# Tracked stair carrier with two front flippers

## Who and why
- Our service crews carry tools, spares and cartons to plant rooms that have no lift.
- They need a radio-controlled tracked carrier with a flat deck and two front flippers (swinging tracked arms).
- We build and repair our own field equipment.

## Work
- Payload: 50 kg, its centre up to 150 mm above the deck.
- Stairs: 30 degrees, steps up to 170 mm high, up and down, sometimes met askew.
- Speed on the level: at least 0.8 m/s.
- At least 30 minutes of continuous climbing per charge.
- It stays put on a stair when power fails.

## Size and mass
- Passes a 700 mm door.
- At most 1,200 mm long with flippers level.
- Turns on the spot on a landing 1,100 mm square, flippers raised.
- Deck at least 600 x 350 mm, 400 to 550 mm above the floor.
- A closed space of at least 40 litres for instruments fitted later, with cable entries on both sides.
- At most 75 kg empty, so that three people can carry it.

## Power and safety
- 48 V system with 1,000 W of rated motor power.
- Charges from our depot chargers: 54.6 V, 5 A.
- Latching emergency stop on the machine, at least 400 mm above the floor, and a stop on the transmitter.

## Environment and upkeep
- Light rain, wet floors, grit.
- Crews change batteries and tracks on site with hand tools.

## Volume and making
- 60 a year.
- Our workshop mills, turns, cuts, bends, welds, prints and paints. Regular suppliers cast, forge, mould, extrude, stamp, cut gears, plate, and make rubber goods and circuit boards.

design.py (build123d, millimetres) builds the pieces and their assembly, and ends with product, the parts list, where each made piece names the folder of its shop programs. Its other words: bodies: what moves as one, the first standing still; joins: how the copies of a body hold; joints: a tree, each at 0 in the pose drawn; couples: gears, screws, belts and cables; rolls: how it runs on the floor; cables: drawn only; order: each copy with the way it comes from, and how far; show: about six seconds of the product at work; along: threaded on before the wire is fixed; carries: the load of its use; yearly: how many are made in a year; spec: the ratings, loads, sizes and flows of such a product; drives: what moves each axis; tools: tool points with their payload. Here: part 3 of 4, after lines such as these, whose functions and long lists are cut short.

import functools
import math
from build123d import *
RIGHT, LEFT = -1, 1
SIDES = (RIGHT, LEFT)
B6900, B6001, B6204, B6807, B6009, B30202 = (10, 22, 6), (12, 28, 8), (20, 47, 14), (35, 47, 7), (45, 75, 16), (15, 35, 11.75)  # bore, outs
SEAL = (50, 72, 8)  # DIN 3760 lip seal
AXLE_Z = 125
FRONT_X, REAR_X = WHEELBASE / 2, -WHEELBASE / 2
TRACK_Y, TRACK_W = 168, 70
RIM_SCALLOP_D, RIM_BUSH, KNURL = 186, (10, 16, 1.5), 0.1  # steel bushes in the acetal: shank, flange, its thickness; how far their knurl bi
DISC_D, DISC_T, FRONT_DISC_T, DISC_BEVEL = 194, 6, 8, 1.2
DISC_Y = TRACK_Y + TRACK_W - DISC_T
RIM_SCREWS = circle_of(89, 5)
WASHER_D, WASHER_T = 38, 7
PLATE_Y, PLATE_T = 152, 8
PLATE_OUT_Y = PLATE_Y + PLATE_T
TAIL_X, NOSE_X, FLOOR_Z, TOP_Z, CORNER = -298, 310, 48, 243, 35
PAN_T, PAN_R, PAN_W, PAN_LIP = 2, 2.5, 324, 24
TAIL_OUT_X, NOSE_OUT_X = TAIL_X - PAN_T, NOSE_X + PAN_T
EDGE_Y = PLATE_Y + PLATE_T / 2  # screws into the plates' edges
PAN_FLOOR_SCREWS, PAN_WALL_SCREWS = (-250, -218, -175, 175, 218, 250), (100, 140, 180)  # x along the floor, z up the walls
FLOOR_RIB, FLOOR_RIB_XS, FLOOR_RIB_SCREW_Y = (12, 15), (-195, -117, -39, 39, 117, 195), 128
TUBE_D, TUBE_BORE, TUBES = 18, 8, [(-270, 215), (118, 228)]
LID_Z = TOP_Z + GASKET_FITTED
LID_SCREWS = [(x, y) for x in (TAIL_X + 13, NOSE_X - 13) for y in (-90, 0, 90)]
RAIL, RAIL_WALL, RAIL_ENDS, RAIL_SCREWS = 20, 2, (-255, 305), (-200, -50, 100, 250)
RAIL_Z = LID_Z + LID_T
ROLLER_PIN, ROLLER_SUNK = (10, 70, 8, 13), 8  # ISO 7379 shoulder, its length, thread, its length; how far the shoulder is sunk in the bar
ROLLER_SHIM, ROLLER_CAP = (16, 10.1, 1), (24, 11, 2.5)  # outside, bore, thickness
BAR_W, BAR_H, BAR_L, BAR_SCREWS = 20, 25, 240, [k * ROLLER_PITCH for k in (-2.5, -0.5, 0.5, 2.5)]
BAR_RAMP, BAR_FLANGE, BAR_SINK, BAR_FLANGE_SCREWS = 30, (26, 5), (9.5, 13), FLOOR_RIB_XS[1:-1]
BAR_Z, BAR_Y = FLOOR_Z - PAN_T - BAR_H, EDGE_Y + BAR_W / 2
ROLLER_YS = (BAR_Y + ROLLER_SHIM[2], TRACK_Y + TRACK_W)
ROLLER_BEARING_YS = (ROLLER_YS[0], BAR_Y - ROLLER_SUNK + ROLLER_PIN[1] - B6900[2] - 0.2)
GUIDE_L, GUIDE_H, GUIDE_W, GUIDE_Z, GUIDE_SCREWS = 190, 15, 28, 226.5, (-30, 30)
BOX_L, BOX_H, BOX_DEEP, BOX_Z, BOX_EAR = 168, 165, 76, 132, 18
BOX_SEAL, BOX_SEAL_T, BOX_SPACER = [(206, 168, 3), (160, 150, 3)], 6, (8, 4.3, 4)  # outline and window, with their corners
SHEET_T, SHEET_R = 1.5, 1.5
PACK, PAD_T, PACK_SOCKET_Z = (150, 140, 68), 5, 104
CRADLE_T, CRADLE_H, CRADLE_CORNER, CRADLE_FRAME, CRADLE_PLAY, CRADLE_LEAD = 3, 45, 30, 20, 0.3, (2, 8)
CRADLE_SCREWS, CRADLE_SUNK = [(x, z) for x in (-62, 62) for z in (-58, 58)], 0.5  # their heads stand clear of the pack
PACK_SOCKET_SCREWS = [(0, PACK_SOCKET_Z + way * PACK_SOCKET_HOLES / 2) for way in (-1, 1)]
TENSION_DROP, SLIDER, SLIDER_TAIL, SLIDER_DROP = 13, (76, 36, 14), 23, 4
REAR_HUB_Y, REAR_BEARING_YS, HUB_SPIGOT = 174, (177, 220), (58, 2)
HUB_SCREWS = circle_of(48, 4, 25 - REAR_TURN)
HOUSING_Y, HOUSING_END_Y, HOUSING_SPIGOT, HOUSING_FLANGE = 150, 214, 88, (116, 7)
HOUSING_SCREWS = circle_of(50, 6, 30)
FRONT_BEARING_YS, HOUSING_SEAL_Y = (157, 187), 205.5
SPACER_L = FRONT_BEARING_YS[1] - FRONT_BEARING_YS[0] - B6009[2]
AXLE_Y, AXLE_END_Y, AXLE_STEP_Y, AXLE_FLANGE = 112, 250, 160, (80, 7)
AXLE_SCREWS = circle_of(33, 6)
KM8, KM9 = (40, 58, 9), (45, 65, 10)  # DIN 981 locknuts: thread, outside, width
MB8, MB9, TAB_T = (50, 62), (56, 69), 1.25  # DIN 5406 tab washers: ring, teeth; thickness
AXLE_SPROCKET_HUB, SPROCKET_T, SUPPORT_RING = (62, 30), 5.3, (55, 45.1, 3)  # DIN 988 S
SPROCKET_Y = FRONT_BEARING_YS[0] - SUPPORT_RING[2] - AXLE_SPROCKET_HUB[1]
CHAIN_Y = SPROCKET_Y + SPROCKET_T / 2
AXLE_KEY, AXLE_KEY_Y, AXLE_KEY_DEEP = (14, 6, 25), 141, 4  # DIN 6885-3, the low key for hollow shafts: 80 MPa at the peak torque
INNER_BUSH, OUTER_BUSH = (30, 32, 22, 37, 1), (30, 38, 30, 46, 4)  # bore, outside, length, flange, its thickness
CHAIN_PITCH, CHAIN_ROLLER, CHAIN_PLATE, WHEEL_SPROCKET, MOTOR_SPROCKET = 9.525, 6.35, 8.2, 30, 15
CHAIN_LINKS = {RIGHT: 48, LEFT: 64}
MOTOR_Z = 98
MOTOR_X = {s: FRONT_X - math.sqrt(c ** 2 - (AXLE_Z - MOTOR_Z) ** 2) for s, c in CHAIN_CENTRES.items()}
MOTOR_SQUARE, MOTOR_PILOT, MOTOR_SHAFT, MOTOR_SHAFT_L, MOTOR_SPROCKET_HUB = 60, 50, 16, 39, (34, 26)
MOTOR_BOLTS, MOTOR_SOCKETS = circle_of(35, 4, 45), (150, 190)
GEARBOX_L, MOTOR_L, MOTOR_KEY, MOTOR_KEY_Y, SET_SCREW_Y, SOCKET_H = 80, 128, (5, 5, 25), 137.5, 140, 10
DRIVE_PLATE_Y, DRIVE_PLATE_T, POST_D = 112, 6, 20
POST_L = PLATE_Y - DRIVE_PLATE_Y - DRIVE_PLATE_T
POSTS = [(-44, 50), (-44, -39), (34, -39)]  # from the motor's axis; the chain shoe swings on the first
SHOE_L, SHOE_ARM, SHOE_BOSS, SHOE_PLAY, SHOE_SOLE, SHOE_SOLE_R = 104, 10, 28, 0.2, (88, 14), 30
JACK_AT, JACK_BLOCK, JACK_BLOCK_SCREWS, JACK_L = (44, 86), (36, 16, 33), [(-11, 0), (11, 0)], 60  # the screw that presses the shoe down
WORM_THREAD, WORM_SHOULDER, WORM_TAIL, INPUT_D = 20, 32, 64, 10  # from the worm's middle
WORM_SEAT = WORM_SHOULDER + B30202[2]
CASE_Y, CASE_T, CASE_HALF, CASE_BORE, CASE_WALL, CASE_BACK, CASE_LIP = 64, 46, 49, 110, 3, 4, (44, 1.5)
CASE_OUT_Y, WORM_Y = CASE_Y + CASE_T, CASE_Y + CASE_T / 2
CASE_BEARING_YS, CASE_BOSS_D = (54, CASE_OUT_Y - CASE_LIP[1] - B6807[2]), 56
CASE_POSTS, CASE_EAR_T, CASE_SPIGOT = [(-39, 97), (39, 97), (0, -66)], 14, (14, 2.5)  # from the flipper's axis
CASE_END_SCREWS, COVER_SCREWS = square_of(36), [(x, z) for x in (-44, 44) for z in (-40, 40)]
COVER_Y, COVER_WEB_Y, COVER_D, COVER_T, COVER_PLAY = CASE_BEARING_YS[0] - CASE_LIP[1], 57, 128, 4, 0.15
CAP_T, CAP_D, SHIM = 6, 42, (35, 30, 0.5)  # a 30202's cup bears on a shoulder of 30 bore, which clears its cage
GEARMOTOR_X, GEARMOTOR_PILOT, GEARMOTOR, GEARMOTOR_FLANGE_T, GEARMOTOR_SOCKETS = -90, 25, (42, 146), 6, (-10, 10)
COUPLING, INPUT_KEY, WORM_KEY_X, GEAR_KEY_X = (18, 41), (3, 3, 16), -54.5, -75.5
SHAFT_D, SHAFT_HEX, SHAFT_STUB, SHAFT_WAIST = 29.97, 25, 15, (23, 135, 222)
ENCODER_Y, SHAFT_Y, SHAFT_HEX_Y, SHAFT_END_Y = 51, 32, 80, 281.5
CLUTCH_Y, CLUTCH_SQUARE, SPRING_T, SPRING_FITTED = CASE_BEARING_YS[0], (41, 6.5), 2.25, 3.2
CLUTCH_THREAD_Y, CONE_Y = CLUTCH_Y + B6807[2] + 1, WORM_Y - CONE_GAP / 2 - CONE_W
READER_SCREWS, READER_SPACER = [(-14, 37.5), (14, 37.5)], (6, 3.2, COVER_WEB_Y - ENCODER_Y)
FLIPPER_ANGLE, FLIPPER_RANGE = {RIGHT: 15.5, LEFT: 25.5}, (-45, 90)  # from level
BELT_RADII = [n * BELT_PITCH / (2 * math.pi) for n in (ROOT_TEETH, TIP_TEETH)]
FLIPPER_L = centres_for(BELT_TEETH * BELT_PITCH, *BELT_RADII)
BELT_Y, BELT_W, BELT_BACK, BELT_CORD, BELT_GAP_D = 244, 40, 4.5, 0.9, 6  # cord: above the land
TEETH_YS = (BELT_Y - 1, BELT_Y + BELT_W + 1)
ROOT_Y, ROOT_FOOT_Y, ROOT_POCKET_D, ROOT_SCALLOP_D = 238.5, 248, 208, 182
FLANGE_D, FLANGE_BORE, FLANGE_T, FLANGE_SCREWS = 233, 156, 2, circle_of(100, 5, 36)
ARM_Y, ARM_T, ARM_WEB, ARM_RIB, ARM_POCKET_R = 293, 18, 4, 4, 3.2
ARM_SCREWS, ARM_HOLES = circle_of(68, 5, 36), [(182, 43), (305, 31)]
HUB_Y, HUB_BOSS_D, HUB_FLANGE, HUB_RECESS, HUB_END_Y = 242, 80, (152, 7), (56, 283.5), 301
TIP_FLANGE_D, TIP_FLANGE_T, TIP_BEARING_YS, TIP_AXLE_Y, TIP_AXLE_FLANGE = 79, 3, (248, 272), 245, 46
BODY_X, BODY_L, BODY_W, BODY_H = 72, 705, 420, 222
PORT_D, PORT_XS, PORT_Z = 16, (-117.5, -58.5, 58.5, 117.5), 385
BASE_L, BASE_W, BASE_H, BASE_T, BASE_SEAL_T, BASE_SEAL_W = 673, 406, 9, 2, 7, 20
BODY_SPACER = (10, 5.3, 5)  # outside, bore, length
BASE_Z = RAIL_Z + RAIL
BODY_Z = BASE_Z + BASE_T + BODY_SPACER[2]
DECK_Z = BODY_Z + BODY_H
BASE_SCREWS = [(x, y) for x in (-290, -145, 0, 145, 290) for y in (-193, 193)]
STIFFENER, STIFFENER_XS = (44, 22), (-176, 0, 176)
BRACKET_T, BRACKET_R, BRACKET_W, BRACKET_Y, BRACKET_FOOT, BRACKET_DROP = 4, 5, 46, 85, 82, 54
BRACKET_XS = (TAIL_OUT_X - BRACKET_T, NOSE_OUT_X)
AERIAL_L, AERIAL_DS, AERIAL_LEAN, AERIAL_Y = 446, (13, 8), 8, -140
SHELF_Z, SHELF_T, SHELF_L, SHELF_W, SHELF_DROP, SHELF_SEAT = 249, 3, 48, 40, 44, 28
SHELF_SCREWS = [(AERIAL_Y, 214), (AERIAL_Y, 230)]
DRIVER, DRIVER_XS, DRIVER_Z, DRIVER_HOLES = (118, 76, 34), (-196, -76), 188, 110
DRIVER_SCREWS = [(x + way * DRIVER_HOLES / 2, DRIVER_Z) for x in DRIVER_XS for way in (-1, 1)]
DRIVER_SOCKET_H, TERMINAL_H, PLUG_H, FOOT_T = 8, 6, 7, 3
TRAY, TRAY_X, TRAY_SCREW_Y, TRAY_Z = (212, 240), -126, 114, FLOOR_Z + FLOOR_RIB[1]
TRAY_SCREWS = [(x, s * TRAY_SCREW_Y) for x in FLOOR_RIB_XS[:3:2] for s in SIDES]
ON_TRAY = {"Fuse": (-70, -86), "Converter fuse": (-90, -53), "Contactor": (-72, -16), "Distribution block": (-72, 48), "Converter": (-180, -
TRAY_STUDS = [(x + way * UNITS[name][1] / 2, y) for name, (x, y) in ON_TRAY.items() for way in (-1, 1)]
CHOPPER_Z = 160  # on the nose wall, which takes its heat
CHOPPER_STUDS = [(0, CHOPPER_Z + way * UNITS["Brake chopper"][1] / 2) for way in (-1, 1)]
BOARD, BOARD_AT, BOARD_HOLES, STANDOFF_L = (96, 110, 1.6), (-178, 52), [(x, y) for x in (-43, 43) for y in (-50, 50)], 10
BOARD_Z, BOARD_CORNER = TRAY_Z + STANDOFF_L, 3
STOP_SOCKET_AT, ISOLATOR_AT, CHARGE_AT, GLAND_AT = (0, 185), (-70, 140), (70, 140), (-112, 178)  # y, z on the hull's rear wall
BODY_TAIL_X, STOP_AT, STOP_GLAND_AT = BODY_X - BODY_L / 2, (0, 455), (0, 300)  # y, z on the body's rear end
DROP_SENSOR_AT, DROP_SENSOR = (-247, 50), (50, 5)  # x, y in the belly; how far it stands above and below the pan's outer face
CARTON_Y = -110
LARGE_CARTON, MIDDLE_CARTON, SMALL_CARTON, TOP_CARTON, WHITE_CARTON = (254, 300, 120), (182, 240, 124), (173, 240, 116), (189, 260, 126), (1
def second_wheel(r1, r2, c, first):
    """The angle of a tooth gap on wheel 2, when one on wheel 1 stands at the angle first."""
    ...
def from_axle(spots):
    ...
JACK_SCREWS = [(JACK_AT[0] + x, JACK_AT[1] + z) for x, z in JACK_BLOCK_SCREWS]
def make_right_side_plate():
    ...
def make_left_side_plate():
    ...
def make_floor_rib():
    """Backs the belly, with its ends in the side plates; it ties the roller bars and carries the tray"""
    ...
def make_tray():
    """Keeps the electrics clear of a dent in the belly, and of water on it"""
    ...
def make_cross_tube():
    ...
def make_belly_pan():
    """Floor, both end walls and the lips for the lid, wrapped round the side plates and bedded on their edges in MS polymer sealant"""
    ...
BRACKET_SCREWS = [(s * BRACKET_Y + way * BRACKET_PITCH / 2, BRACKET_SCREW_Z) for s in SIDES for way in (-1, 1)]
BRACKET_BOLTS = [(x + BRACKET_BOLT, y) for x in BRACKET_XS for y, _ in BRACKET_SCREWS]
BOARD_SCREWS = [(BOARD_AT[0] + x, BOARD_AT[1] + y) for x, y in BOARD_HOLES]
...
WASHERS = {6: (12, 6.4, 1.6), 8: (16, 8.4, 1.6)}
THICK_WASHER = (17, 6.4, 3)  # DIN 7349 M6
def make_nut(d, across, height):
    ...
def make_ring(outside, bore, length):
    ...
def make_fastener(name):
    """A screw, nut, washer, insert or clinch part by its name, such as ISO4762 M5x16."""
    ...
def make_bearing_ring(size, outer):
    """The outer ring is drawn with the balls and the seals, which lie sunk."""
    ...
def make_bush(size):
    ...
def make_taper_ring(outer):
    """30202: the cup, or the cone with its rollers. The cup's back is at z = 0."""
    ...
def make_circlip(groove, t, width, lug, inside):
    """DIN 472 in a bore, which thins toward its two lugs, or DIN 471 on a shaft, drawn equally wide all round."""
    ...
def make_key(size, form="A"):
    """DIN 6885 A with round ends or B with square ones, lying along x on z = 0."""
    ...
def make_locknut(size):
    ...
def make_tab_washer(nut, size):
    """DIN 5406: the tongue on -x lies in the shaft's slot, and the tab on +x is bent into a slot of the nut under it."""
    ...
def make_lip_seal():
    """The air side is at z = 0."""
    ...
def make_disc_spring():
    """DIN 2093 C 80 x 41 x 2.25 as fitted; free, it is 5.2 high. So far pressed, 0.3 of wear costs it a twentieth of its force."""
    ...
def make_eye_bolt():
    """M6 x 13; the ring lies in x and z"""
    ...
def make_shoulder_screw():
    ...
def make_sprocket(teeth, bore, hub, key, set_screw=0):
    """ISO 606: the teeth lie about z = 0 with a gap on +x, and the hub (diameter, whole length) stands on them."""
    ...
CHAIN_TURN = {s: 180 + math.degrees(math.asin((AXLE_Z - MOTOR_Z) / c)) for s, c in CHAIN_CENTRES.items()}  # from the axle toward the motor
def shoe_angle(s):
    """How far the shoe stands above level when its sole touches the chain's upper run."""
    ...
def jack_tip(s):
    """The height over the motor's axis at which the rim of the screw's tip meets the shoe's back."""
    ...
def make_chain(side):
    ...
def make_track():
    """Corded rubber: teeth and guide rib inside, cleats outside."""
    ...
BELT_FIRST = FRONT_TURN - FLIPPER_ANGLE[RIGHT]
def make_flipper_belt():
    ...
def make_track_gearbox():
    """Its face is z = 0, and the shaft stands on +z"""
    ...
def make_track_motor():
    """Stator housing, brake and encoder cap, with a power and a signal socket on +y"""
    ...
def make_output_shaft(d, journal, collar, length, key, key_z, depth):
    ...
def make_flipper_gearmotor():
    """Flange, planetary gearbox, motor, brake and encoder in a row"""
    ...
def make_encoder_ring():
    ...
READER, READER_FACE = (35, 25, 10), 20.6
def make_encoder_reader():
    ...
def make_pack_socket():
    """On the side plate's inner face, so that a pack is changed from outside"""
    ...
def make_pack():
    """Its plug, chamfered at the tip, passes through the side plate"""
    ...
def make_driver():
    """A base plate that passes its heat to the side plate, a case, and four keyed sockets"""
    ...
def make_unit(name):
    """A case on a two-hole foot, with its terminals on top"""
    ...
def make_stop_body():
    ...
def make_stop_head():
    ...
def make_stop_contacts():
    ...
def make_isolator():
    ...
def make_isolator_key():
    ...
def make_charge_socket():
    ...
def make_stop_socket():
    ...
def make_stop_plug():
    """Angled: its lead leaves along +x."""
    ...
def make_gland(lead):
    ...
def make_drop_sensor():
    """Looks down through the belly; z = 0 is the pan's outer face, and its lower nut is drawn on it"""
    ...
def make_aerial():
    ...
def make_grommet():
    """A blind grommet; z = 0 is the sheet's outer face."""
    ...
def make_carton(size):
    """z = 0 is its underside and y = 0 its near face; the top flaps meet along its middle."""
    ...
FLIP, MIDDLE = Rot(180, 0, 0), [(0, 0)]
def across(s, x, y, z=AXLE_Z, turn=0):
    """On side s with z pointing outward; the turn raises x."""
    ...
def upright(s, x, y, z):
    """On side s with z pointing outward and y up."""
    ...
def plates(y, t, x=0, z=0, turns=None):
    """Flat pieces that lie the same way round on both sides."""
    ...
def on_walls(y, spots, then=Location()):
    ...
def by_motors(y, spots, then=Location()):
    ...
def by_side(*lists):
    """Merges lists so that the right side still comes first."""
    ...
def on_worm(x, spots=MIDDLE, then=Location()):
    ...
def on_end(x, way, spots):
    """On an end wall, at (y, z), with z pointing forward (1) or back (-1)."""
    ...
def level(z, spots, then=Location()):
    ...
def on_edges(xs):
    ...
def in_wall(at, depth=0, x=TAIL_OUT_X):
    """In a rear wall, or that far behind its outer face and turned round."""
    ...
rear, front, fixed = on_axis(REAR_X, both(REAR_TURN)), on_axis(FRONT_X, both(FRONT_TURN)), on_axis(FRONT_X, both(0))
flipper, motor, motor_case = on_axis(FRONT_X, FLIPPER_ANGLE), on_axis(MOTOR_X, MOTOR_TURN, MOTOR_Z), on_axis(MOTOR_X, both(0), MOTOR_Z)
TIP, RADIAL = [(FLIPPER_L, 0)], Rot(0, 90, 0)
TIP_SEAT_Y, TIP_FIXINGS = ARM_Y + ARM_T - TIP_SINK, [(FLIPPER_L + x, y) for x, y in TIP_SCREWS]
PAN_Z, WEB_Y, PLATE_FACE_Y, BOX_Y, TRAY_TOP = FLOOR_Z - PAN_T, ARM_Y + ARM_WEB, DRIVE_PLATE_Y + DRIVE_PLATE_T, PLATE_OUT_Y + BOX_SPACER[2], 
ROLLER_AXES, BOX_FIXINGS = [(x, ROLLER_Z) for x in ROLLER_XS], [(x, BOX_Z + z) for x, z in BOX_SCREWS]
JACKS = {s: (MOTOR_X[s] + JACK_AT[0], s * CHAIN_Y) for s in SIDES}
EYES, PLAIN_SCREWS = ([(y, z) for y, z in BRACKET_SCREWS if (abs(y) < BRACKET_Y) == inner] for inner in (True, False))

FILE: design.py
TENSIONERS = [(s * (PLATE_Y - SLIDER[2] / 2), AXLE_Z - TENSION_DROP) for s in SIDES]
WALL_SCREWS = [(s * EDGE_Y, z) for s in SIDES for z in PAN_WALL_SCREWS]
BODY_SCREWS = [(BODY_X + x, y) for x, y in BASE_SCREWS]
SHELF = Pos(TAIL_OUT_X, AERIAL_Y, SHELF_Z)
TIER_2, TIER_3 = DECK_Z + LARGE_CARTON[2], DECK_Z + 2 * LARGE_CARTON[2]

PLACES = {
    "Right side plate": plates(PLATE_Y, PLATE_T)[:1],
    "Left side plate": plates(PLATE_Y, PLATE_T)[1:],
    "Floor rib": level(FLOOR_Z, [(x, 0) for x in FLOOR_RIB_XS]),
    "Tray": [Pos(0, 0, TRAY_Z)],
    "Cross tube": [across(RIGHT, x, -PLATE_Y, z) for x, z in TUBES],
    "Belly pan": [Location()],
    "Lid gasket": [Pos(0, 0, TOP_Z)],
    "Lid": [Pos(0, 0, LID_Z)],
    "Body rail": level(RAIL_Z + RAIL / 2, on_edges([0])),
    "Roller bar": [Pos(0, s * EDGE_Y, BAR_Z) * Rot(0, 0, 90 + 90 * s) for s in SIDES],
    "Roller": on_walls(ROLLER_YS[0], ROLLER_AXES),
    "Roller shim": on_walls(BAR_Y, ROLLER_AXES),
    "Roller cap": on_walls(ROLLER_YS[1] - ROLLER_CAP[2], ROLLER_AXES),
    "Shoulder screw": on_walls(BAR_Y - ROLLER_SUNK, ROLLER_AXES),
    "Track guide": on_walls(PLATE_OUT_Y, [(0, GUIDE_Z)]),
    "Side box": on_walls(BOX_Y, [(0, BOX_Z)]),
    "Box end": by_side(*[on_walls(BOX_Y, [(0, BOX_Z)], Rot(0, 0, turn) * Pos(BOX_L / 2, 0)) for turn in (0, 180)]),
    "Box seal": on_walls(PLATE_OUT_Y, [(0, BOX_Z)]),
    "Box spacer": on_walls(PLATE_OUT_Y, BOX_FIXINGS),
    "Battery pad": on_walls(PLATE_OUT_Y + BOX_DEEP - SHEET_T - PAD_T, [(0, BOX_Z)]),
    "Battery cradle": on_walls(PLATE_OUT_Y, [(0, BOX_Z)]),
    "Battery": [upright(s, 0, PLATE_OUT_Y + CRADLE_T, BOX_Z) for s in SIDES],
    "Pack socket": [upright(s, 0, PLATE_Y, PACK_SOCKET_Z) * Rot(0, 180, 0) for s in SIDES],
    "Track": plates(TRACK_Y, TRACK_W, REAR_X, AXLE_Z),

    "Wheel rim": by_side(rear(TRACK_Y), front(TRACK_Y)),
    "Rim bush": by_side(rear(DISC_Y, RIM_SCREWS, FLIP), front(DISC_Y, RIM_SCREWS, FLIP)),
    "End washer": by_side(rear(REAR_BEARING_YS[1] + B6204[2]), flipper(HUB_RECESS[1] - 1)),
    "Rear disc": rear(DISC_Y),
    "Rear hub": rear(REAR_HUB_Y),
    "Rear axle": rear(PLATE_Y + 1),
    "Rear spacer": rear(REAR_BEARING_YS[0] + B6204[2]),
    "Slider": plates(PLATE_Y - SLIDER[2], SLIDER[2], REAR_X, AXLE_Z),
    "Bearing housing": fixed(HOUSING_Y),
    "Housing circlip": fixed(FRONT_BEARING_YS[0] - 2.5),
    "Housing spacer": fixed(FRONT_BEARING_YS[1] - SPACER_L),
    "Housing seal": fixed(HOUSING_SEAL_Y + SEAL[2], then=FLIP),
    "Hollow axle": front(AXLE_Y),
    "Inner axle bush": front(AXLE_Y, then=FLIP),
    "Outer axle bush": front(AXLE_END_Y),
    "Front spacer": front(FRONT_BEARING_YS[1] - SPACER_L),
    "Support ring": front(FRONT_BEARING_YS[0] - SUPPORT_RING[2]),
    "Axle key": front(AXLE_KEY_Y, [(B6009[0] / 2 - AXLE_KEY_DEEP, 0)], RADIAL),
    "Axle sprocket": front(CHAIN_Y),
    "Axle tab washer": front(SPROCKET_Y - TAB_T),
    "Axle locknut": front(SPROCKET_Y - TAB_T - KM9[2]),
    "Front disc": front(DISC_Y),

    "Drive plate": plates(DRIVE_PLATE_Y, DRIVE_PLATE_T, MOTOR_X, MOTOR_Z)[:1],
    "Left drive plate": plates(DRIVE_PLATE_Y, DRIVE_PLATE_T, MOTOR_X, MOTOR_Z)[1:],
    "Drive post": by_motors(PLATE_FACE_Y, POSTS),
    "Post washer": by_motors(DRIVE_PLATE_Y, POSTS, FLIP),
    "Chain shoe": plates(PLATE_FACE_Y + SHOE_PLAY, POST_L - 2 * SHOE_PLAY, {s: MOTOR_X[s] + POSTS[0][0] for s in SIDES}, MOTOR_Z + POSTS[0][1], {s: shoe_angle(s) for s in SIDES}),
    "Jack block": by_motors(PLATE_Y, [JACK_AT], FLIP),
    "Track gearbox": motor_case(DRIVE_PLATE_Y),
    "Track motor": [upright(s, MOTOR_X[s], DRIVE_PLATE_Y, MOTOR_Z) for s in SIDES],
    "Track gearbox shaft": motor(DRIVE_PLATE_Y),
    "Motor key": motor(MOTOR_KEY_Y, [(MOTOR_SHAFT / 2 - 3, 0)], RADIAL),
    "Motor sprocket": motor(CHAIN_Y),
    "Right chain": plates(CHAIN_Y, 0, FRONT_X, AXLE_Z, CHAIN_TURN)[:1],
    "Left chain": plates(CHAIN_Y, 0, FRONT_X, AXLE_Z, CHAIN_TURN)[1:],

    "Gear case": [upright(s, FRONT_X, CASE_Y, AXLE_Z) for s in SIDES],
    "Gear cover": [upright(s, FRONT_X, COVER_Y, AXLE_Z) for s in SIDES],
    "Case post": on_walls(CASE_OUT_Y - CASE_SPIGOT_L, from_axle(CASE_POSTS)),
    "Worm cap": on_worm(CASE_HALF, then=FLIP),
    "Worm shim": on_worm(WORM_SEAT),
    "Worm": on_worm(-WORM_TAIL),
    "Coupling": on_worm(GEARMOTOR_X + 5),
    "Coupling key": on_worm(0, [(INPUT_D / 2 - 1.8, 0, x) for x in (WORM_KEY_X, GEAR_KEY_X)], RADIAL),
    "Motor adaptor": on_worm(-CASE_HALF),
    "Flipper gearmotor": on_worm(GEARMOTOR_X),
    "Flipper gearmotor shaft": on_worm(GEARMOTOR_X),
    "Worm wheel": [across(s, FRONT_X, WORM_Y, turn=90) for s in SIDES],
    "Flipper shaft": flipper(SHAFT_Y),
    "Clutch hub": flipper(CLUTCH_Y),
    "Clutch cone": flipper(CONE_Y),
    "Disc spring": flipper(CONE_Y, then=FLIP),
    "Clutch tab washer": flipper(CONE_Y - SPRING_FITTED - TAB_T),
    "Clutch locknut": flipper(CONE_Y - SPRING_FITTED - TAB_T - KM8[2]),
    "Shaft circlip": flipper(CLUTCH_Y - 1.2),
    "Encoder ring": flipper(ENCODER_Y, then=FLIP),
    "Encoder reader": [upright(s, FRONT_X, ENCODER_Y, AXLE_Z) * Rot(0, 180, 0) for s in SIDES],
    "Reader spacer": on_walls(ENCODER_Y, from_axle(READER_SCREWS)),

    "Root pulley": front(ROOT_Y),
    "Pulley bush": front(DISC_Y + FRONT_DISC_T, RIM_SCREWS),
    "Root flange": front(TEETH_YS[1]),
    "Flipper hub": flipper(HUB_Y),
    "Hub seal": flipper(HUB_SEAL_Y),
    "Flipper arm": flipper(ARM_Y),
    "Flipper belt": plates(BELT_Y, BELT_W, FRONT_X, AXLE_Z, FLIPPER_ANGLE),
    "Tip axle": flipper(TIP_AXLE_Y, TIP),
    "Tip spacer": flipper(TIP_BEARING_YS[0] + B6001[2], TIP),
    "Tip pulley": [place * Rot(0, 0, -s * second_wheel(*BELT_RADII, FLIPPER_L, BELT_FIRST)) for s, place in zip(SIDES, flipper(TEETH_YS[0], TIP))],
    "Tip pulley circlip": flipper(TIP_BEARING_YS[0] - 1.2, TIP),
    "Tip axle circlip": flipper(TIP_BEARING_YS[0] - 1, TIP),

    "Body shell": [Pos(BODY_X, 0, BODY_Z)],
    "Body end": [Pos(BODY_X + BODY_L / 2, 0, BODY_Z) * Rot(0, 0, 180)],
    "Body rear end": [Pos(BODY_TAIL_X, 0, BODY_Z)],
    "Deck stiffener": level(DECK_Z - SHEET_T, [(BODY_X + x, 0) for x in STIFFENER_XS]),
    "Body base": [Pos(BODY_X, 0, BASE_Z)],
    "Body seal": [Pos(BODY_X, 0, BASE_Z + BASE_T)],
    "Body spacer": level(BASE_Z + BASE_T, BODY_SCREWS),
    "Body bracket": level(BASE_Z, [(x, s * BRACKET_Y) for x in BRACKET_XS for s in SIDES]),
    "Eye bolt": on_end(TAIL_OUT_X - BRACKET_T, -1, EYES) + on_end(NOSE_OUT_X + BRACKET_T, 1, EYES),
    "Port grommet": on_walls(BODY_W / 2, [(BODY_X + x, PORT_Z) for x in PORT_XS]),
    "Aerial bracket": [SHELF],
    "Aerial": [SHELF * SHELF_SEAT_AT],

    "Control board": level(BOARD_Z, [BOARD_AT]),
    "Track driver": [upright(s, DRIVER_XS[0], PLATE_Y, DRIVER_Z) * Rot(0, 180, 0) for s in SIDES],
    "Flipper driver": [upright(s, DRIVER_XS[1], PLATE_Y, DRIVER_Z) * Rot(0, 180, 0) for s in SIDES],
    **{name: level(TRAY_TOP, [at]) for name, at in ON_TRAY.items()},
    "Brake chopper": on_end(NOSE_X, -1, [(0, CHOPPER_Z)]),
    **dict.fromkeys(("Stop button body", "Stop button head", "Stop button contacts"), in_wall(STOP_AT, x=BODY_TAIL_X)),
    "Stop button nut": in_wall(STOP_AT, SHEET_T, BODY_TAIL_X),
    "Stop gland": in_wall(STOP_GLAND_AT, x=BODY_TAIL_X),
    **dict.fromkeys(("Stop socket", "Stop plug"), in_wall(STOP_SOCKET_AT)),
    "Stop socket nut": in_wall(STOP_SOCKET_AT, PAN_T),
    **dict.fromkeys(("Isolator", "Isolator key", "Isolator nut"), in_wall(ISOLATOR_AT)),
    "Charge socket": in_wall(CHARGE_AT),
    "Charge socket nut": in_wall(CHARGE_AT, PAN_T),
    "Gland": in_wall(GLAND_AT),
    "Drop sensor": level(PAN_Z, [DROP_SENSOR_AT], FLIP),

    "Large carton": [Pos(x, CARTON_Y, z) for z in (DECK_Z, TIER_2) for x in (29, 286)],
    "Middle carton": [Pos(-192, CARTON_Y, DECK_Z)],
    "Small carton": [Pos(-190, CARTON_Y, DECK_Z + MIDDLE_CARTON[2])],
    "Top carton": [Pos(26, CARTON_Y + 20, TIER_3)],
    "White carton": [Pos(x, CARTON_Y, TIER_3) for x in (-132, 256)]}

BEARINGS = {
    "Rear bearing": rear(0, [(0, 0, y) for y in REAR_BEARING_YS]),
    "Front bearing": fixed(0, [(0, 0, y) for y in FRONT_BEARING_YS]),
    "Tip bearing": flipper(0, [(FLIPPER_L, 0, y) for y in TIP_BEARING_YS]),
    "Roller bearing": by_side(*[on_walls(y, [axis]) for axis in ROLLER_AXES for y in ROLLER_BEARING_YS]),
    "Case bearing": fixed(0, [(0, 0, y) for y in CASE_BEARING_YS]),
    "Worm bearing": by_side(on_worm(-WORM_SEAT), on_worm(WORM_SEAT, then=FLIP))}
PLACES.update({f"{name} {ring} ring": places for name, places in BEARINGS.items() for ring in ("inner", "outer")})

FASTENERS = {
    "Tube screw": ("ISO7380 M10x25", on_walls(PLATE_OUT_Y, TUBES)),
    "Pan screw": ("ISO7380 M4x10", level(PAN_Z, on_edges(PAN_FLOOR_SCREWS), FLIP) + on_end(TAIL_OUT_X, -1, WALL_SCREWS) + on_end(NOSE_OUT_X, 1, WALL_SCREWS)),
    "Lid nut": ("CLINCH M4", level(TOP_Z - PAN_T, LID_SCREWS, FLIP)),
    "Lid screw": ("ISO7380 M4x10", level(RAIL_Z, LID_SCREWS)),
    "Rail screw": ("ISO4762 M5x16", level(RAIL_Z + RAIL_WALL, on_edges(RAIL_SCREWS))),
    "Bar screw": ("ISO4762 M5x25", level(BAR_Z + BAR_SINK[1], on_edges(BAR_SCREWS), FLIP)),
    "Bar flange screw": ("ISO10642 M5x20", level(PAN_Z - BAR_FLANGE[1], [(x, s * FLOOR_RIB_SCREW_Y) for s in SIDES for x in BAR_FLANGE_SCREWS], FLIP)),
    "Rib screw": ("ISO7380 M5x12", level(PAN_Z, [(x, s * FLOOR_RIB_SCREW_Y) for s in SIDES for x in FLOOR_RIB_XS if x not in BAR_FLANGE_SCREWS], FLIP)),
    "Tray screw": ("ISO7380 M4x10", level(TRAY_TOP, TRAY_SCREWS)),
    "Guide screw": ("ISO4762 M5x35", on_walls(PLATE_OUT_Y + GUIDE_W, [(x, GUIDE_Z) for x in GUIDE_SCREWS])),
    "Box screw": ("ISO7380 M4x12", on_walls(BOX_Y + SHEET_T, BOX_FIXINGS)),

    "Cradle screw": ("ISO10642 M4x10", on_walls(PLATE_OUT_Y + CRADLE_T - CRADLE_SUNK, [(x, BOX_Z + z) for x, z in CRADLE_SCREWS])),
    "Centre screw": ("ISO10642 M8x100", rear(REAR_BEARING_YS[1] + B6204[2] + WASHER_T)),
    "Tension washer": ("ISO7089 M8", on_end(TAIL_OUT_X, -1, TENSIONERS)),
    "Tension screw": ("ISO4017 M8x80", on_end(TAIL_OUT_X - WASHERS[8][2], -1, TENSIONERS)),
    "Hub screw": ("ISO4762 M5x12", rear(DISC_Y - 6, HUB_SCREWS, FLIP)),
    "Rim screw": ("ISO10642 M6x20", rear(DISC_Y + DISC_T, RIM_SCREWS)),
    "Housing screw": ("ISO4762 M6x14", fixed(PLATE_OUT_Y + HOUSING_FLANGE[1], HOUSING_SCREWS)),
    "Axle screw": ("ISO10642 M6x12", front(DISC_Y + DISC_T, AXLE_SCREWS)),
    "Post screw": ("ISO4762 M6x50", by_motors(DRIVE_PLATE_Y - THICK_WASHER[2], POSTS, FLIP)),
    "Motor bolt": ("ISO10642 M5x16", motor_case(PLATE_FACE_Y, MOTOR_BOLTS)),
    "Sprocket set screw": ("ISO4026 M5x6", motor(SET_SCREW_Y, [(MOTOR_SHAFT / 2 + 8, 0)], RADIAL)),
    "Jack block screw": ("ISO4762 M6x40", by_motors(PLATE_Y - JACK_BLOCK[2], JACK_SCREWS, FLIP)),
    "Jack screw": (f"ISO4026 M8x{JACK_L}", [Pos(*JACKS[s], MOTOR_Z + jack_tip(s) + JACK_L) for s in SIDES]),
    "Jack nut": ("ISO4035 M8", level(MOTOR_Z + JACK_AT[1] + JACK_BLOCK[1] / 2, JACKS.values())),
    "Case screw": ("ISO7380 M8x65", on_walls(PLATE_OUT_Y, from_axle(CASE_POSTS))),
    "Cover screw": ("ISO4762 M4x12", on_walls(CASE_Y - COVER_T, from_axle(COVER_SCREWS), FLIP)),
    "Cap screw": ("ISO4762 M4x14", on_worm(CASE_HALF + CAP_T, CASE_END_SCREWS)),
    "Gearmotor screw": ("ISO4762 M4x55", on_worm(GEARMOTOR_X - GEARMOTOR_FLANGE_T, CASE_END_SCREWS, FLIP)),
    "Ring set screw": ("ISO4026 M4x6", flipper(ENCODER_Y - 14, [(SHAFT_STUB / 2 + 5.99, 0)], RADIAL)),
    "Reader screw": ("ISO4762 M3x20", on_walls(ENCODER_Y - READER[2], from_axle(READER_SCREWS), FLIP)),
    "Pulley screw": ("ISO4762 M6x30", front(ROOT_FOOT_Y + RIM_BUSH[2], RIM_SCREWS)),
    "Flange insert": ("INSERT M6x12", front(TEETH_YS[1], FLANGE_SCREWS)),
    "Flange screw": ("ISO7380 M6x16", front(TEETH_YS[1] + FLANGE_T, FLANGE_SCREWS)),
    "Shaft screw": ("ISO10642 M8x25", flipper(HUB_RECESS[1] - 1 + WASHER_T)),
    "Arm screw": ("ISO4762 M6x12", flipper(WEB_Y, ARM_SCREWS)),
    "Tip washer": ("ISO7089 M6", flipper(TIP_SEAT_Y, TIP_FIXINGS)),  # bridges the slot
    "Tip screw": ("ISO4762 M6x16", flipper(TIP_SEAT_Y + WASHERS[6][2], TIP_FIXINGS)),  # class 12.9, tightened to 14 N m
    "Shell nut": ("CLINCH M5", level(BODY_Z + SHEET_T, BODY_SCREWS)),
    "Base screw": ("ISO7380 M5x12", level(BASE_Z, BODY_SCREWS, FLIP)),
    "Base nut": ("CLINCH M6", level(BASE_Z + BASE_T, BRACKET_BOLTS)),
    "Bracket bolt": ("ISO7380 M6x12", level(BASE_Z - BRACKET_T, BRACKET_BOLTS, FLIP)),
    "Wall nut": ("CLINCH M6", on_end(TAIL_X, 1, BRACKET_SCREWS) + on_end(NOSE_X, -1, BRACKET_SCREWS)),
    "Bracket screw": ("ISO7380 M6x12", on_end(TAIL_OUT_X - BRACKET_T, -1, PLAIN_SCREWS) + on_end(NOSE_OUT_X + BRACKET_T, 1, PLAIN_SCREWS)),
    "Shelf nut": ("CLINCH M4", on_end(TAIL_X, 1, SHELF_SCREWS)),
    "Shelf screw": ("ISO7380 M4x8", on_end(TAIL_OUT_X - SHELF_T, -1, SHELF_SCREWS)),
    "Aerial nut": ("ISO4035 M12x1", [SHELF * SHELF_SEAT_AT * Pos(0, 0, -SHELF_T) * FLIP * Rot(0, 0, 30)]),
    "Gland nut": ("ISO4035 M12x1.5", in_wall(GLAND_AT, PAN_T) + in_wall(STOP_GLAND_AT, SHEET_T, BODY_TAIL_X)),
    "Sensor nut": ("ISO4035 M12x1", level(FLOOR_Z, [DROP_SENSOR_AT])),
    "Driver screw": ("ISO7380 M4x10", on_walls(PLATE_Y - FOOT_T, DRIVER_SCREWS, FLIP)),
    "Socket screw": ("ISO7380 M4x10", on_walls(PLATE_Y - FOOT_T, PACK_SOCKET_SCREWS, FLIP)),
    "Tray stud": ("STUD M4x12", level(TRAY_Z, TRAY_STUDS)),
    "Chopper stud": ("STUD M4x12", on_end(NOSE_OUT_X, -1, CHOPPER_STUDS)),
    "Stud nut": ("ISO10511 M4", level(TRAY_TOP + FOOT_T, TRAY_STUDS)),
    "Chopper nut": ("ISO10511 M4", on_end(NOSE_X - FOOT_T, -1, CHOPPER_STUDS)),
    "Standoff": ("STANDOFF M3x10", level(TRAY_Z, BOARD_SCREWS)),
    "Board screw": ("ISO7045 M3x6", level(BOARD_Z + BOARD[2], BOARD_SCREWS))}
PLACES.update({name: places for name, (_, places) in FASTENERS.items()})


def placed(name, piece=None):
    piece = make_fastener(FASTENERS[name][0]) if piece is None else piece
    return [place * piece for place in PLACES[name]]


if __name__ == "__main__":
    assembly = Compound(children=[
        *placed("Right side plate", make_right_side_plate()),  # Right side plate
        *placed("Left side plate", make_left_side_plate()),  # Left side plate
        *placed("Floor rib", make_floor_rib()),  # Floor rib
        *placed("Tray", make_tray()),  # Tray
        *placed("Cross tube", make_cross_tube()),  # Cross tube
        *placed("Belly pan", make_belly_pan()),  # Belly pan
        *placed("Lid gasket", make_lid_gasket()),  # Lid gasket
        *placed("Lid", make_lid()),  # Lid
        *placed("Body rail", make_body_rail()),  # Body rail
        *placed("Roller bar", make_roller_bar()),  # Roller bar
        *placed("Roller", make_roller()),  # Roller
        *placed("Roller shim", make_ring(*ROLLER_SHIM)),  # Roller shim
        *placed("Roller cap", make_roller_cap()),  # Roller cap
        *placed("Shoulder screw", make_shoulder_screw()),  # Shoulder screw
        *placed("Track guide", make_track_guide()),  # Track guide
        *placed("Side box", make_side_box()),  # Side box
        *placed("Box end", make_box_end()),  # Box end
        *placed("Box seal", make_box_seal()),  # Box seal
        *placed("Box spacer", make_ring(*BOX_SPACER)),  # Box spacer
        *placed("Battery pad", make_battery_pad()),  # Battery pad
        *placed("Battery cradle", make_battery_cradle()),  # Battery cradle
        *placed("Battery", make_pack()),  # Battery
        *placed("Pack socket", make_pack_socket()),  # Pack socket
        *placed("Track", make_track()),  # Track
        *placed("Wheel rim", make_wheel_rim()),  # Wheel rim
        *placed("Rim bush", make_rim_bush()),  # Rim bush
        *placed("End washer", make_end_washer()),  # End washer
        *placed("Rear disc", make_rear_disc()),  # Rear disc
        *placed("Rear hub", make_rear_hub()),  # Rear hub
        *placed("Rear axle", make_rear_axle()),  # Rear axle
        *placed("Rear spacer", make_rear_spacer()),  # Rear spacer
        *placed("Slider", make_slider()),  # Slider
        *placed("Bearing housing", make_bearing_housing()),  # Bearing housing
        *placed("Housing spacer", make_housing_spacer()),  # Housing spacer
        *placed("Housing circlip", make_circlip(78, 2.5, 6.6, 7.8, True)),  # Housing circlip
        *placed("Housing seal", make_lip_seal()),  # Housing seal
        *placed("Hollow axle", make_hollow_axle()),  # Hollow axle
        *placed("Inner axle bush", make_bush(INNER_BUSH)),  # Inner axle bush
        *placed("Outer axle bush", make_bush(OUTER_BUSH)),  # Outer axle bush
        *placed("Front spacer", make_front_spacer()),  # Front spacer
        *placed("Support ring", make_ring(*SUPPORT_RING)),  # Support ring
        *placed("Axle key", make_key(AXLE_KEY, "B")),  # Axle key
        *placed("Axle sprocket", make_sprocket(WHEEL_SPROCKET, B6009[0], AXLE_SPROCKET_HUB, AXLE_KEY)),  # Axle sprocket
        *placed("Axle tab washer", make_tab_washer(KM9, MB9)),  # Axle tab washer
        *placed("Axle locknut", make_locknut(KM9)),  # Axle locknut
        *placed("Front disc", make_front_disc()),  # Front disc
        *placed("Drive plate", make_drive_plate()),  # Drive plate
        *placed("Left drive plate", make_left_drive_plate()),  # Left drive plate
        *placed("Drive post", make_drive_post()),  # Drive post
        *placed("Post washer", make_ring(*THICK_WASHER)),  # Post washer
        *placed("Chain shoe", make_chain_shoe()),  # Chain shoe
        *placed("Jack block", make_jack_block()),  # Jack block
        *placed("Track gearbox", make_track_gearbox()),  # Track gearbox
        *placed("Track motor", make_track_motor()),  # Track motor
        *placed("Track gearbox shaft", make_output_shaft(MOTOR_SHAFT, 20, SPROCKET_Y - DRIVE_PLATE_Y, MOTOR_SHAFT_L, MOTOR_KEY, MOTOR_KEY_Y - DRIVE_PLATE_Y, 3)),  # Track gearbox shaft
        *placed("Motor key", make_key(MOTOR_KEY)),  # Motor key
        *placed("Motor sprocket", make_sprocket(MOTOR_SPROCKET, MOTOR_SHAFT, MOTOR_SPROCKET_HUB, MOTOR_KEY, 5)),  # Motor sprocket
        *placed("Right chain", make_chain(RIGHT)),  # Right chain
        *placed("Left chain", make_chain(LEFT)),  # Left chain
        *placed("Gear case", make_gear_case()),  # Gear case
        *placed("Gear cover", make_gear_cover()),  # Gear cover
        *placed("Case post", make_case_post()),  # Case post
        *placed("Worm cap", make_worm_cap()),  # Worm cap
        *placed("Worm shim", make_ring(*SHIM)),  # Worm shim
        *placed("Worm", make_worm()),  # Worm
        *placed("Coupling", make_coupling()),  # Coupling
        *placed("Coupling key", make_key(INPUT_KEY)),  # Coupling key
        *placed("Motor adaptor", make_motor_adaptor()),  # Motor adaptor
        *placed("Flipper gearmotor", make_flipper_gearmotor()),  # Flipper gearmotor
        *placed("Flipper gearmotor shaft", make_output_shaft(INPUT_D, 14, 4.8, 24.5, INPUT_KEY, GEAR_KEY_X - GEARMOTOR_X, 1.8)),  # Flipper gearmotor shaft
        *placed("Worm wheel", make_worm_wheel()),  # Worm wheel
        *placed("Flipper shaft", make_flipper_shaft()),  # Flipper shaft
        *placed("Clutch hub", make_clutch_hub()),  # Clutch hub
        *placed("Clutch cone", make_clutch_cone()),  # Clutch cone
        *placed("Disc spring", make_disc_spring()),  # Disc spring
        *placed("Clutch tab washer", make_tab_washer(KM8, MB8)),  # Clutch tab washer
        *placed("Clutch locknut", make_locknut(KM8)),  # Clutch locknut
        *placed("Shaft circlip", make_circlip(23.9, 1.2, 3, 4.4, False)),  # Shaft circlip
        *placed("Encoder ring", make_encoder_ring()),  # Encoder ring
        *placed("Encoder reader", make_encoder_reader()),  # Encoder reader
        *placed("Reader spacer", make_ring(*READER_SPACER)),  # Reader spacer
        *placed("Root pulley", make_root_pulley()),  # Root pulley
        *placed("Pulley bush", make_pulley_bush()),  # Pulley bush
        *placed("Root flange", make_root_flange()),  # Root flange
        *placed("Flipper hub", make_flipper_hub()),  # Flipper hub
        *placed("Hub seal", make_lip_seal()),  # Hub seal
        *placed("Flipper arm", make_flipper_arm()),  # Flipper arm
        *placed("Flipper belt", make_flipper_belt()),  # Flipper belt
        *placed("Tip axle", make_tip_axle()),  # Tip axle
        *placed("Tip spacer", make_tip_spacer()),  # Tip spacer
        *placed("Tip pulley", make_tip_pulley()),  # Tip pulley
        *placed("Tip pulley circlip", make_circlip(29.4, 1.2, 2.9, 4.8, True)),  # Tip pulley circlip
        *placed("Tip axle circlip", make_circlip(11.5, 1, 1.7, 3.3, False)),  # Tip axle circlip
        *placed("Body shell", make_body_shell()),  # Body shell
        *placed("Body end", make_body_end()),  # Body end
        *placed("Body rear end", make_body_rear_end()),  # Body rear end
        *placed("Deck stiffener", make_deck_stiffener()),  # Deck stiffener
        *placed("Body base", make_body_base()),  # Body base
        *placed("Body seal", make_body_seal()),  # Body seal
        *placed("Body spacer", make_ring(*BODY_SPACER)),  # Body spacer
        *placed("Body bracket", make_body_bracket()),  # Body bracket
        *placed("Eye bolt", make_eye_bolt()),  # Eye bolt
        *placed("Port grommet", make_grommet()),  # Port grommet
        *placed("Aerial bracket", make_aerial_bracket()),  # Aerial bracket
        *placed("Aerial", make_aerial()),  # Aerial
        *placed("Control board", make_control_board()),  # Control board
        *placed("Track driver", make_driver()),  # Track driver
        *placed("Flipper driver", make_driver()),  # Flipper driver
        *placed("Fuse", make_unit("Fuse")),  # Fuse
        *placed("Converter fuse", make_unit("Converter fuse")),  # Converter fuse
        *placed("Contactor", make_unit("Contactor")),  # Contactor
        *placed("Distribution block", make_unit("Distribution block")),  # Distribution block
        *placed("Converter", make_unit("Converter")),  # Converter
        *placed("Receiver", make_unit("Receiver")),  # Receiver
        *placed("Brake chopper", make_unit("Brake chopper")),  # Brake chopper
        *placed("Stop button body", make_stop_body()),  # Stop button body
        *placed("Stop button head", make_stop_head()),  # Stop button head
        *placed("Stop button contacts", make_stop_contacts()),  # Stop button contacts
        *placed("Stop button nut", make_ring(29, 22, 6)),  # Stop button nut
        *placed("Stop gland", make_gland(5)),  # Stop gland
        *placed("Stop socket", make_stop_socket()),  # Stop socket
        *placed("Stop socket nut", make_nut(16, 19, 3)),  # Stop socket nut
        *placed("Stop plug", make_stop_plug()),  # Stop plug
        *placed("Isolator", make_isolator()),  # Isolator
        *placed("Isolator key", make_isolator_key()),  # Isolator key
        *placed("Isolator nut", make_nut(22, 27, 6)),  # Isolator nut
        *placed("Charge socket", make_charge_socket()),  # Charge socket
        *placed("Charge socket nut", make_nut(16, 19, 3)),  # Charge socket nut
        *placed("Gland", make_gland(3)),  # Gland
        *placed("Drop sensor", make_drop_sensor()),  # Drop sensor
        *placed("Large carton", make_carton(LARGE_CARTON)),  # Large carton
        *placed("Middle carton", make_carton(MIDDLE_CARTON)),  # Middle carton
        *placed("Small carton", make_carton(SMALL_CARTON)),  # Small carton
        *placed("Top carton", make_carton(TOP_CARTON)),  # Top carton
        *placed("White carton", make_carton(WHITE_CARTON)),  # White carton
        *placed("Rear bearing inner ring", make_bearing_ring(B6204, False)),  # Rear bearing inner ring
        *placed("Rear bearing outer ring", make_bearing_ring(B6204, True)),  # Rear bearing outer ring
        *placed("Front bearing inner ring", make_bearing_ring(B6009, False)),  # Front bearing inner ring
        *placed("Front bearing outer ring", make_bearing_ring(B6009, True)),  # Front bearing outer ring
        *placed("Tip bearing inner ring", make_bearing_ring(B6001, False)),  # Tip bearing inner ring
        *placed("Tip bearing outer ring", make_bearing_ring(B6001, True)),  # Tip bearing outer ring
        *placed("Roller bearing inner ring", make_bearing_ring(B6900, False)),  # Roller bearing inner ring
        *placed("Roller bearing outer ring", make_bearing_ring(B6900, True)),  # Roller bearing outer ring
        *placed("Case bearing inner ring", make_bearing_ring(B6807, False)),  # Case bearing inner ring
        *placed("Case bearing outer ring", make_bearing_ring(B6807, True)),  # Case bearing outer ring
        *placed("Worm bearing inner ring", make_taper_ring(False)),  # Worm bearing inner ring
        *placed("Worm bearing outer ring", make_taper_ring(True)),  # Worm bearing outer ring
        *placed("Tube screw"),  # Tube screw
        *placed("Pan screw"),  # Pan screw
        *placed("Lid nut"),  # Lid nut
        *placed("Lid screw"),  # Lid screw
        *placed("Rail screw"),  # Rail screw
        *placed("Bar screw"),  # Bar screw
        *placed("Bar flange screw"),  # Bar flange screw
        *placed("Rib screw"),  # Rib screw
        *placed("Tray screw"),  # Tray screw
        *placed("Guide screw"),  # Guide screw
        *placed("Box screw"),  # Box screw
        *placed("Cradle screw"),  # Cradle screw
        *placed("Centre screw"),  # Centre screw
        *placed("Tension washer"),  # Tension washer
        *placed("Tension screw"),  # Tension screw
        *placed("Hub screw"),  # Hub screw
        *placed("Rim screw"),  # Rim screw
        *placed("Housing screw"),  # Housing screw
        *placed("Axle screw"),  # Axle screw
        *placed("Post screw"),  # Post screw
        *placed("Motor bolt"),  # Motor bolt
        *placed("Sprocket set screw"),  # Sprocket set screw
        *placed("Jack block screw"),  # Jack block screw
        *placed("Jack screw"),  # Jack screw
        *placed("Jack nut"),  # Jack nut
        *placed("Case screw"),  # Case screw
        *placed("Cover screw"),  # Cover screw
        *placed("Cap screw"),  # Cap screw
        *placed("Gearmotor screw"),  # Gearmotor screw
        *placed("Ring set screw"),  # Ring set screw
        *placed("Reader screw"),  # Reader screw
        *placed("Pulley screw"),  # Pulley screw
        *placed("Flange insert"),  # Flange insert
        *placed("Flange screw"),  # Flange screw
        *placed("Shaft screw"),  # Shaft screw
        *placed("Arm screw"),  # Arm screw
        *placed("Tip washer"),  # Tip washer
        *placed("Tip screw"),  # Tip screw
        *placed("Shell nut"),  # Shell nut
        *placed("Base screw"),  # Base screw
        *placed("Base nut"),  # Base nut
        *placed("Bracket bolt"),  # Bracket bolt
        *placed("Wall nut"),  # Wall nut
        *placed("Bracket screw"),  # Bracket screw
        *placed("Shelf nut"),  # Shelf nut
        *placed("Shelf screw"),  # Shelf screw
        *placed("Aerial nut"),  # Aerial nut
        *placed("Gland nut"),  # Gland nut
        *placed("Sensor nut"),  # Sensor nut
        *placed("Driver screw"),  # Driver screw
        *placed("Socket screw"),  # Socket screw
        *placed("Tray stud"),  # Tray stud
        *placed("Chopper stud"),  # Chopper stud
        *placed("Stud nut"),  # Stud nut
        *placed("Chopper nut"),  # Chopper nut
        *placed("Standoff"),  # Standoff
        *placed("Board screw"),  # Board screw
    ])


# The product

SIDE_NAME = {RIGHT: "right", LEFT: "left"}


def every(*names):
    return [f"{name}-{k + 1}" for name in names for k in range(len(PLACES[name]))]


def on(s, *names):
    """The copies of these pieces on one side."""
    return [copy for name in names for k, copy in enumerate(every(name)) if (k < len(PLACES[name]) / 2) == (s == RIGHT)]


def one(s, name, k=0):
    return on(s, name)[k]


def made(folder, material, finish):
    return {"folder": folder, "material": material, "finish": finish}


def bought(name, material, finish, grams, **more):
    return {"bought": name, "material": material, "finish": finish, "grams": grams, **more}


def thread(male, d, pitch, start, end):
    return {"male": male, "d": d, "pitch": pitch, "from": list(start), "to": list(end)}


def axial_thread(male, d, pitch, start, end):
    return [thread(male, d, pitch, (0, 0, start), (0, 0, end))]


def key(size, form="A"):
    return bought("parallel key DIN6885 {} {} x {} x {}, steel C45".format(form, *size), "steel C45", "steel", round(math.prod(size) * 0.007, 1))


def carton(size, finish):
    return bought("carton {} x {} x {}".format(*size), "card", finish, round(math.prod(size) * 2.5e-5), prop=True)


ALLOY, HARD_ALLOY, SHEET, STEEL, TOUGH_STEEL, ACETAL = "aluminium 6061-T6", "aluminium 7075-T6", "aluminium 5052-H32", "mild steel S235", "alloy steel 42CrMo4", "acetal (POM)"
TURNING_STEEL = "free-cutting steel 11SMnPb30"
BLACK, WHITE, PALE, PALE_PAINT, BROWN = "#161616 paint", "#e3e8e8 paint", "#d8d6c6 plastic", "#b8b1a1 paint", "#b98c52 paint"
TRACK_DRIVE = "brushless servo motor 48 V 400 W 3000 rpm with encoder, 24 V brake and 20:1 planetary gearbox, 60 square, its 16 shaft on taper rollers for 3000 N radial"
FLIPPER_DRIVE = "brushless motor 48 V 100 W 3000 rpm with encoder, 24 V brake and 20:1 planetary gearbox, 42 round"
ENCODER = "absolute magnetic encoder 5 V, 18 bit, SSI: ring for a 15 shaft, and read head"
STOP_BUTTON = "latching emergency stop switch 24 V 6 A, 2 NC, red mushroom head, for a 22.3 panel hole"
ISOLATOR, CHARGE_SOCKET = "key battery isolator switch 48 V 100 A, 22 mm panel hole", "keyed charging socket 60 V 7 A, 2 poles, for a 16 panel hole"
STOP_SOCKET = "panel socket M12 A-coded, 4 poles, 60 V 4 A, IP67, for a 16 panel hole"
TAPER_BEARING, BALL_6009 = "single-row tapered roller bearing 30202", "ball bearing 6009-2RS, 45 x 75 x 16"
BALL_6900, BALL_6807 = "ball bearing 6900-2RS, 10 x 22 x 6", "ball bearing 6807-2RS, 35 x 47 x 7"

PIECES = {
    "Right side plate": made("right_side_plate", ALLOY, BLACK),
    "Left side plate": made("left_side_plate", ALLOY, BLACK),
    "Floor rib": made("floor_rib", ALLOY, "aluminium"),
    "Tray": made("tray", SHEET, "aluminium"),
    "Cross tube": made("cross_tube", ALLOY, "aluminium"),
    "Belly pan": made("belly_pan", SHEET, BLACK),
    "Lid gasket": made("lid_gasket", "rubber EPDM", "black rubber"),
    "Lid": made("lid", SHEET, BLACK),
    "Body rail": made("body_rail", "aluminium 6063-T6", BLACK),
    "Roller bar": made("roller_bar", ALLOY, BLACK),
    "Roller": made("roller", ACETAL, PALE),
    "Roller cap": made("roller_cap", ACETAL, PALE),
    "Track guide": made("track_guide", ACETAL, "black plastic"),
    "Side box": made("side_box", SHEET, BLACK),
    "Box end": made("box_end", SHEET, BLACK),
    "Box seal": made("box_seal", "foam", "black rubber"),
    "Battery cradle": made("battery_cradle", "ASA", "black plastic"),
    "Battery pad": made("battery_pad", "foam", "black rubber"),
    "Wheel rim": made("wheel_rim", ACETAL, "#c8452c plastic"),
    "Rim bush": made("rim_bush", TURNING_STEEL, "zinc steel"),
    "End washer": made("end_washer", TURNING_STEEL, "brass"),
    "Rear disc": made("rear_disc", ALLOY, PALE_PAINT),
    "Rear hub": made("rear_hub", ALLOY, "aluminium"),
    "Rear axle": made("rear_axle", "steel C45", "blackened steel"),
    "Rear spacer": made("rear_spacer", ALLOY, "aluminium"),
    "Slider": made("slider", ALLOY, "aluminium"),
    "Bearing housing": made("bearing_housing", ALLOY, "aluminium"),
    "Housing spacer": made("housing_spacer", ALLOY, "aluminium"),
    "Hollow axle": made("hollow_axle", TOUGH_STEEL, "steel"),
    "Front spacer": made("front_spacer", STEEL, "steel"),
    "Front disc": made("front_disc", ALLOY, PALE_PAINT),
    "Drive plate": made("drive_plate", ALLOY, "aluminium"),
    "Left drive plate": made("left_drive_plate", ALLOY, "aluminium"),
    "Drive post": made("drive_post", ALLOY, "aluminium"),
    "Chain shoe": made("chain_shoe", ACETAL, "black plastic"),
    "Jack block": made("jack_block", ALLOY, "aluminium"),
    "Gear case": made("gear_case", ALLOY, "aluminium"),
    "Gear cover": made("gear_cover", ALLOY, "aluminium"),
    "Case post": made("case_post", ALLOY, "aluminium"),
    "Motor adaptor": made("motor_adaptor", ALLOY, "aluminium"),
    "Worm cap": made("worm_cap", ALLOY, "aluminium"),
    "Coupling": made("coupling", "steel C45", "steel"),
    "Flipper shaft": made("flipper_shaft", TOUGH_STEEL, "steel"),
    "Clutch hub": made("clutch_hub", "steel C45", "steel"),
    "Clutch cone": made("clutch_cone", "steel C45", "steel"),
    "Root pulley": made("root_pulley", ACETAL, PALE),
    "Pulley bush": made("pulley_bush", TURNING_STEEL, "zinc steel"),
    "Root flange": made("root_flange", SHEET, "#d8d6c6 paint"),
    "Flipper hub": made("flipper_hub", HARD_ALLOY, "#c4b88e paint"),
    "Flipper arm": made("flipper_arm", ALLOY, BLACK),
    "Tip axle": made("tip_axle", TOUGH_STEEL, "blackened steel"),
    "Tip spacer": made("tip_spacer", ALLOY, "aluminium"),
    "Tip pulley": made("tip_pulley", ACETAL, PALE),
    "Body shell": made("body_shell", SHEET, WHITE),
    "Body end": made("body_end", SHEET, WHITE),
    "Body rear end": made("body_rear_end", SHEET, WHITE),
    "Deck stiffener": made("deck_stiffener", SHEET, WHITE),
    "Body base": made("body_base", SHEET, BLACK),
    "Body seal": made("body_seal", "foam", "black rubber"),
    "Body bracket": made("body_bracket", SHEET, BLACK),
    "Aerial bracket": made("aerial_bracket", STEEL, BLACK),
    "Control board": made("control_board", "FR4", "green plastic"),

    "Track": bought("corded rubber track 70 wide, 104 teeth of 16 pitch, with guide rib", "rubber", "#1c1c1c rubber", 1450, flexible=True),
    "Flipper belt": bought("corded rubber timing belt 40 wide, 132 teeth of 10 pitch, cleated, with guide rib", "rubber", "#1c1c1c rubber", 410, flexible=True),
    "Shoulder screw": bought("shoulder screw 10 x 70, M8, ISO 7379, 12.9, zinc flake", "alloy steel 42CrMo4", "grey steel", 57, threads=axial_thread(True, 8, 1.25, 0, -ROLLER_PIN[3])),
    "Rear bearing inner ring": {"bought": "BEARING 6204"},
    "Rear bearing outer ring": {"bought": "BEARING 6204"},
    "Tip bearing inner ring": {"bought": "BEARING 6001"},
    "Tip bearing outer ring": {"bought": "BEARING 6001"},
    "Front bearing inner ring": bought(BALL_6009, "bearing steel 100Cr6", "ground steel", 90),
    "Front bearing outer ring": bought(BALL_6009, "bearing steel 100Cr6", "ground steel", 155),
    "Roller bearing inner ring": bought(BALL_6900, "bearing steel 100Cr6", "ground steel", 3),
    "Roller bearing outer ring": bought(BALL_6900, "bearing steel 100Cr6", "ground steel", 6.5),
    "Case bearing inner ring": bought(BALL_6807, "bearing steel 100Cr6", "ground steel", 11),
    "Case bearing outer ring": bought(BALL_6807, "bearing steel 100Cr6", "ground steel", 18),
    "Worm bearing inner ring": bought(TAPER_BEARING, "bearing steel 100Cr6", "ground steel", 34),
    "Worm bearing outer ring": bought(TAPER_BEARING, "bearing steel 100Cr6", "ground steel", 16),
    "Housing circlip": bought("bore circlip DIN 472 75 x 2.5, groove 78 x 2.65", "spring steel", "blackened steel", 19),
    "Tip pulley circlip": bought("bore circlip DIN 472 28 x 1.2, groove 29.4 x 1.3", "spring steel", "blackened steel", 1.8),
    "Shaft circlip": bought("shaft circlip DIN 471 25 x 1.2, groove 23.9 x 1.3", "spring steel", "blackened steel", 1.8),
    "Tip axle circlip": bought("shaft circlip DIN 471 12 x 1, groove 11.5 x 1.1", "spring steel", "blackened steel", 0.5),
    **dict.fromkeys(("Housing seal", "Hub seal"), bought("rotary shaft seal 50 x 72 x 8, type AS, nbr", "rubber", "black rubber", 37)),
    "Inner axle bush": bought("flanged plain bush 30 x 32 x 22, flange 37, plastic", "filled pa6 with solid lubricant", "dark grey plastic", 4),
    "Outer axle bush": bought("flanged sintered bush 30 x 38 x 30, flange 46 x 4", "sintered bronze", "bronze", 99),
    "Axle key": key(AXLE_KEY, "B"),
    "Motor key": key(MOTOR_KEY),
    "Coupling key": key(INPUT_KEY),
    # A matched set: the throated teeth bear 310 MPa at the rated torque and 430 when the clutch slips, of 520 that DIN 3996 allows
    "Worm": bought("worm shaft module 2, 1 start, right hand, case-hardened and ground, of a matched set", "case-hardening steel 16MnCr5", "ground steel", 330),
    "Worm wheel": bought("throated worm wheel module 2, 50 teeth, CuSn12Ni, cone-bored for a slip clutch, of a matched set", "phosphor bronze", "bronze", 525),
    "Axle sprocket": bought("sprocket 06B-1, 30 teeth, bore 45, keyway 14 to DIN 6885-3", "steel C45", "steel", 455),
    "Motor sprocket": bought("sprocket 06B-1, 15 teeth, bore 16, keyway 5", "steel C45", "steel", 160,
                             threads=[thread(False, 5, 0.8, (17, 0, SET_SCREW_Y - CHAIN_Y), (10.3, 0, SET_SCREW_Y - CHAIN_Y))]),
    **{f"{SIDE_NAME[s].title()} chain": bought(f"roller chain 06B-1, simplex, {n} pitches", "steel", "grey steel", round(3.9 * n)) for s, n in CHAIN_LINKS.items()},
    "Axle locknut": bought("bearing locknut DIN 981 KM9, M45 x 1.5", "steel", "steel", 119, threads=axial_thread(False, KM9[0], 1.5, 0, KM9[2])),
    "Clutch locknut": bought("bearing locknut DIN 981 KM8, M40 x 1.5", "steel", "steel", 85, threads=axial_thread(False, KM8[0], 1.5, 0, KM8[2])),
    "Axle tab washer": bought("tab washer DIN 5406 MB9", "steel", "steel", 15),
    "Clutch tab washer": bought("tab washer DIN 5406 MB8", "steel", "steel", 12),
    "Worm shim": bought("shim ring 30 x 35 x 0.5, steel", "steel", "steel", 1),
    "Roller shim": bought("shim ring 10 x 16 x 1, steel, DIN 988", "steel", "steel", 1),
    "Support ring": bought("support ring 45 x 55 x 3, steel, DIN 988 S", "spring steel", "steel", 18),
    "Box spacer": bought("aluminium round spacer M4 x 4, plain, outside 8", "aluminium", "aluminium", 0.4),
    "Reader spacer": bought("aluminium round spacer M3 x 6, plain, outside 6", "aluminium", "aluminium", 0.3),
    "Eye bolt": bought("eye bolt M6, 75 kg, steel C15E, zinc-plated", "steel", "blackened steel", 45, threads=axial_thread(True, 6, 1, 0, -13)),
    "Body spacer": bought("aluminium round spacer M5 x 5, plain, outside 10", "aluminium", "aluminium", 0.8),
    "Disc spring": bought("disc spring 80 x 41 x 2.25, 5.2 high when free, 6400 N as fitted", "spring steel 51CrV4", "blackened steel", 65),
    "Post washer": bought("thick washer DIN 7349 M6", "steel", "zinc steel", 4.6),
    "Track gearbox": bought(TRACK_DRIVE, "aluminium and steel", "aluminium", 1350, threads=[thread(False, 5, 0.8, (x, y, 0), (x, y, -12)) for x, y in MOTOR_BOLTS]),
    "Track motor": bought(TRACK_DRIVE, "aluminium and steel", "black paint", 1600),
    "Track gearbox shaft": bought(TRACK_DRIVE, "steel", "steel", 150),
    "Flipper gearmotor": bought(FLIPPER_DRIVE, "aluminium and steel", "dark grey paint", 950),
    "Flipper gearmotor shaft": bought(FLIPPER_DRIVE, "steel", "steel", 50),
    "Encoder ring": bought(ENCODER, STEEL, "blackened steel", 112, threads=[thread(False, 4, 0.7, (13.5, 0, 14), (7.5, 0, 14))]),
    "Encoder reader": bought(ENCODER, "zinc", "zinc", 32),
    "Battery": bought("lithium-ion battery pack 48 V 7.5 Ah for parallel use, with current-limiting 40 A protection board and thermistor", "ABS", "blue plastic", 2100),
    "Pack socket": bought("keyed panel connector for a battery pack, 2 poles, 60 V 45 A", "brass and PA6", "yellow plastic", 20),
    "Track driver": bought("brushless servo driver 48 V 12 A, 25 A peak, RS-485, with brake output", "aluminium", "black paint", 330),

    "Flipper driver": bought("brushless servo driver 48 V 4 A, 8 A peak, RS-485, with brake output", "aluminium", "black paint", 300),
    "Fuse": bought("three-way fuse holder with two fuses 80 V 40 A and one fuse 80 V 7.5 A", "brass and PA6", "black plastic", 70),
    "Converter fuse": bought("fuse holder with blade fuse 80 V 5 A", "brass and PA6", "black plastic", 12),
    "Contactor": bought("contactor 48 V 100 A with auxiliary contact, precharge relay and resistor, coil 24 V 4 W", "PA6", "grey plastic", 200),
    "Distribution block": bought("two-pole distribution block 80 V 100 A with five blade fuses: 2 x 25 A, 15 A, 2 x 7.5 A", "brass and PA6", "dark grey plastic", 140),
    "Converter": bought("DC converter 48 V to 24 V 5 A", "aluminium", "aluminium", 140),
    "Brake chopper": bought("brake chopper 56 V with resistor 6.8 ohm, 100 W on a plate, 460 W for 30 s, with thermal cut-out", "aluminium", "aluminium", 300),
    "Receiver": bought("radio receiver 2.4 GHz 5 V, serial output", "ABS", "black plastic", 20),
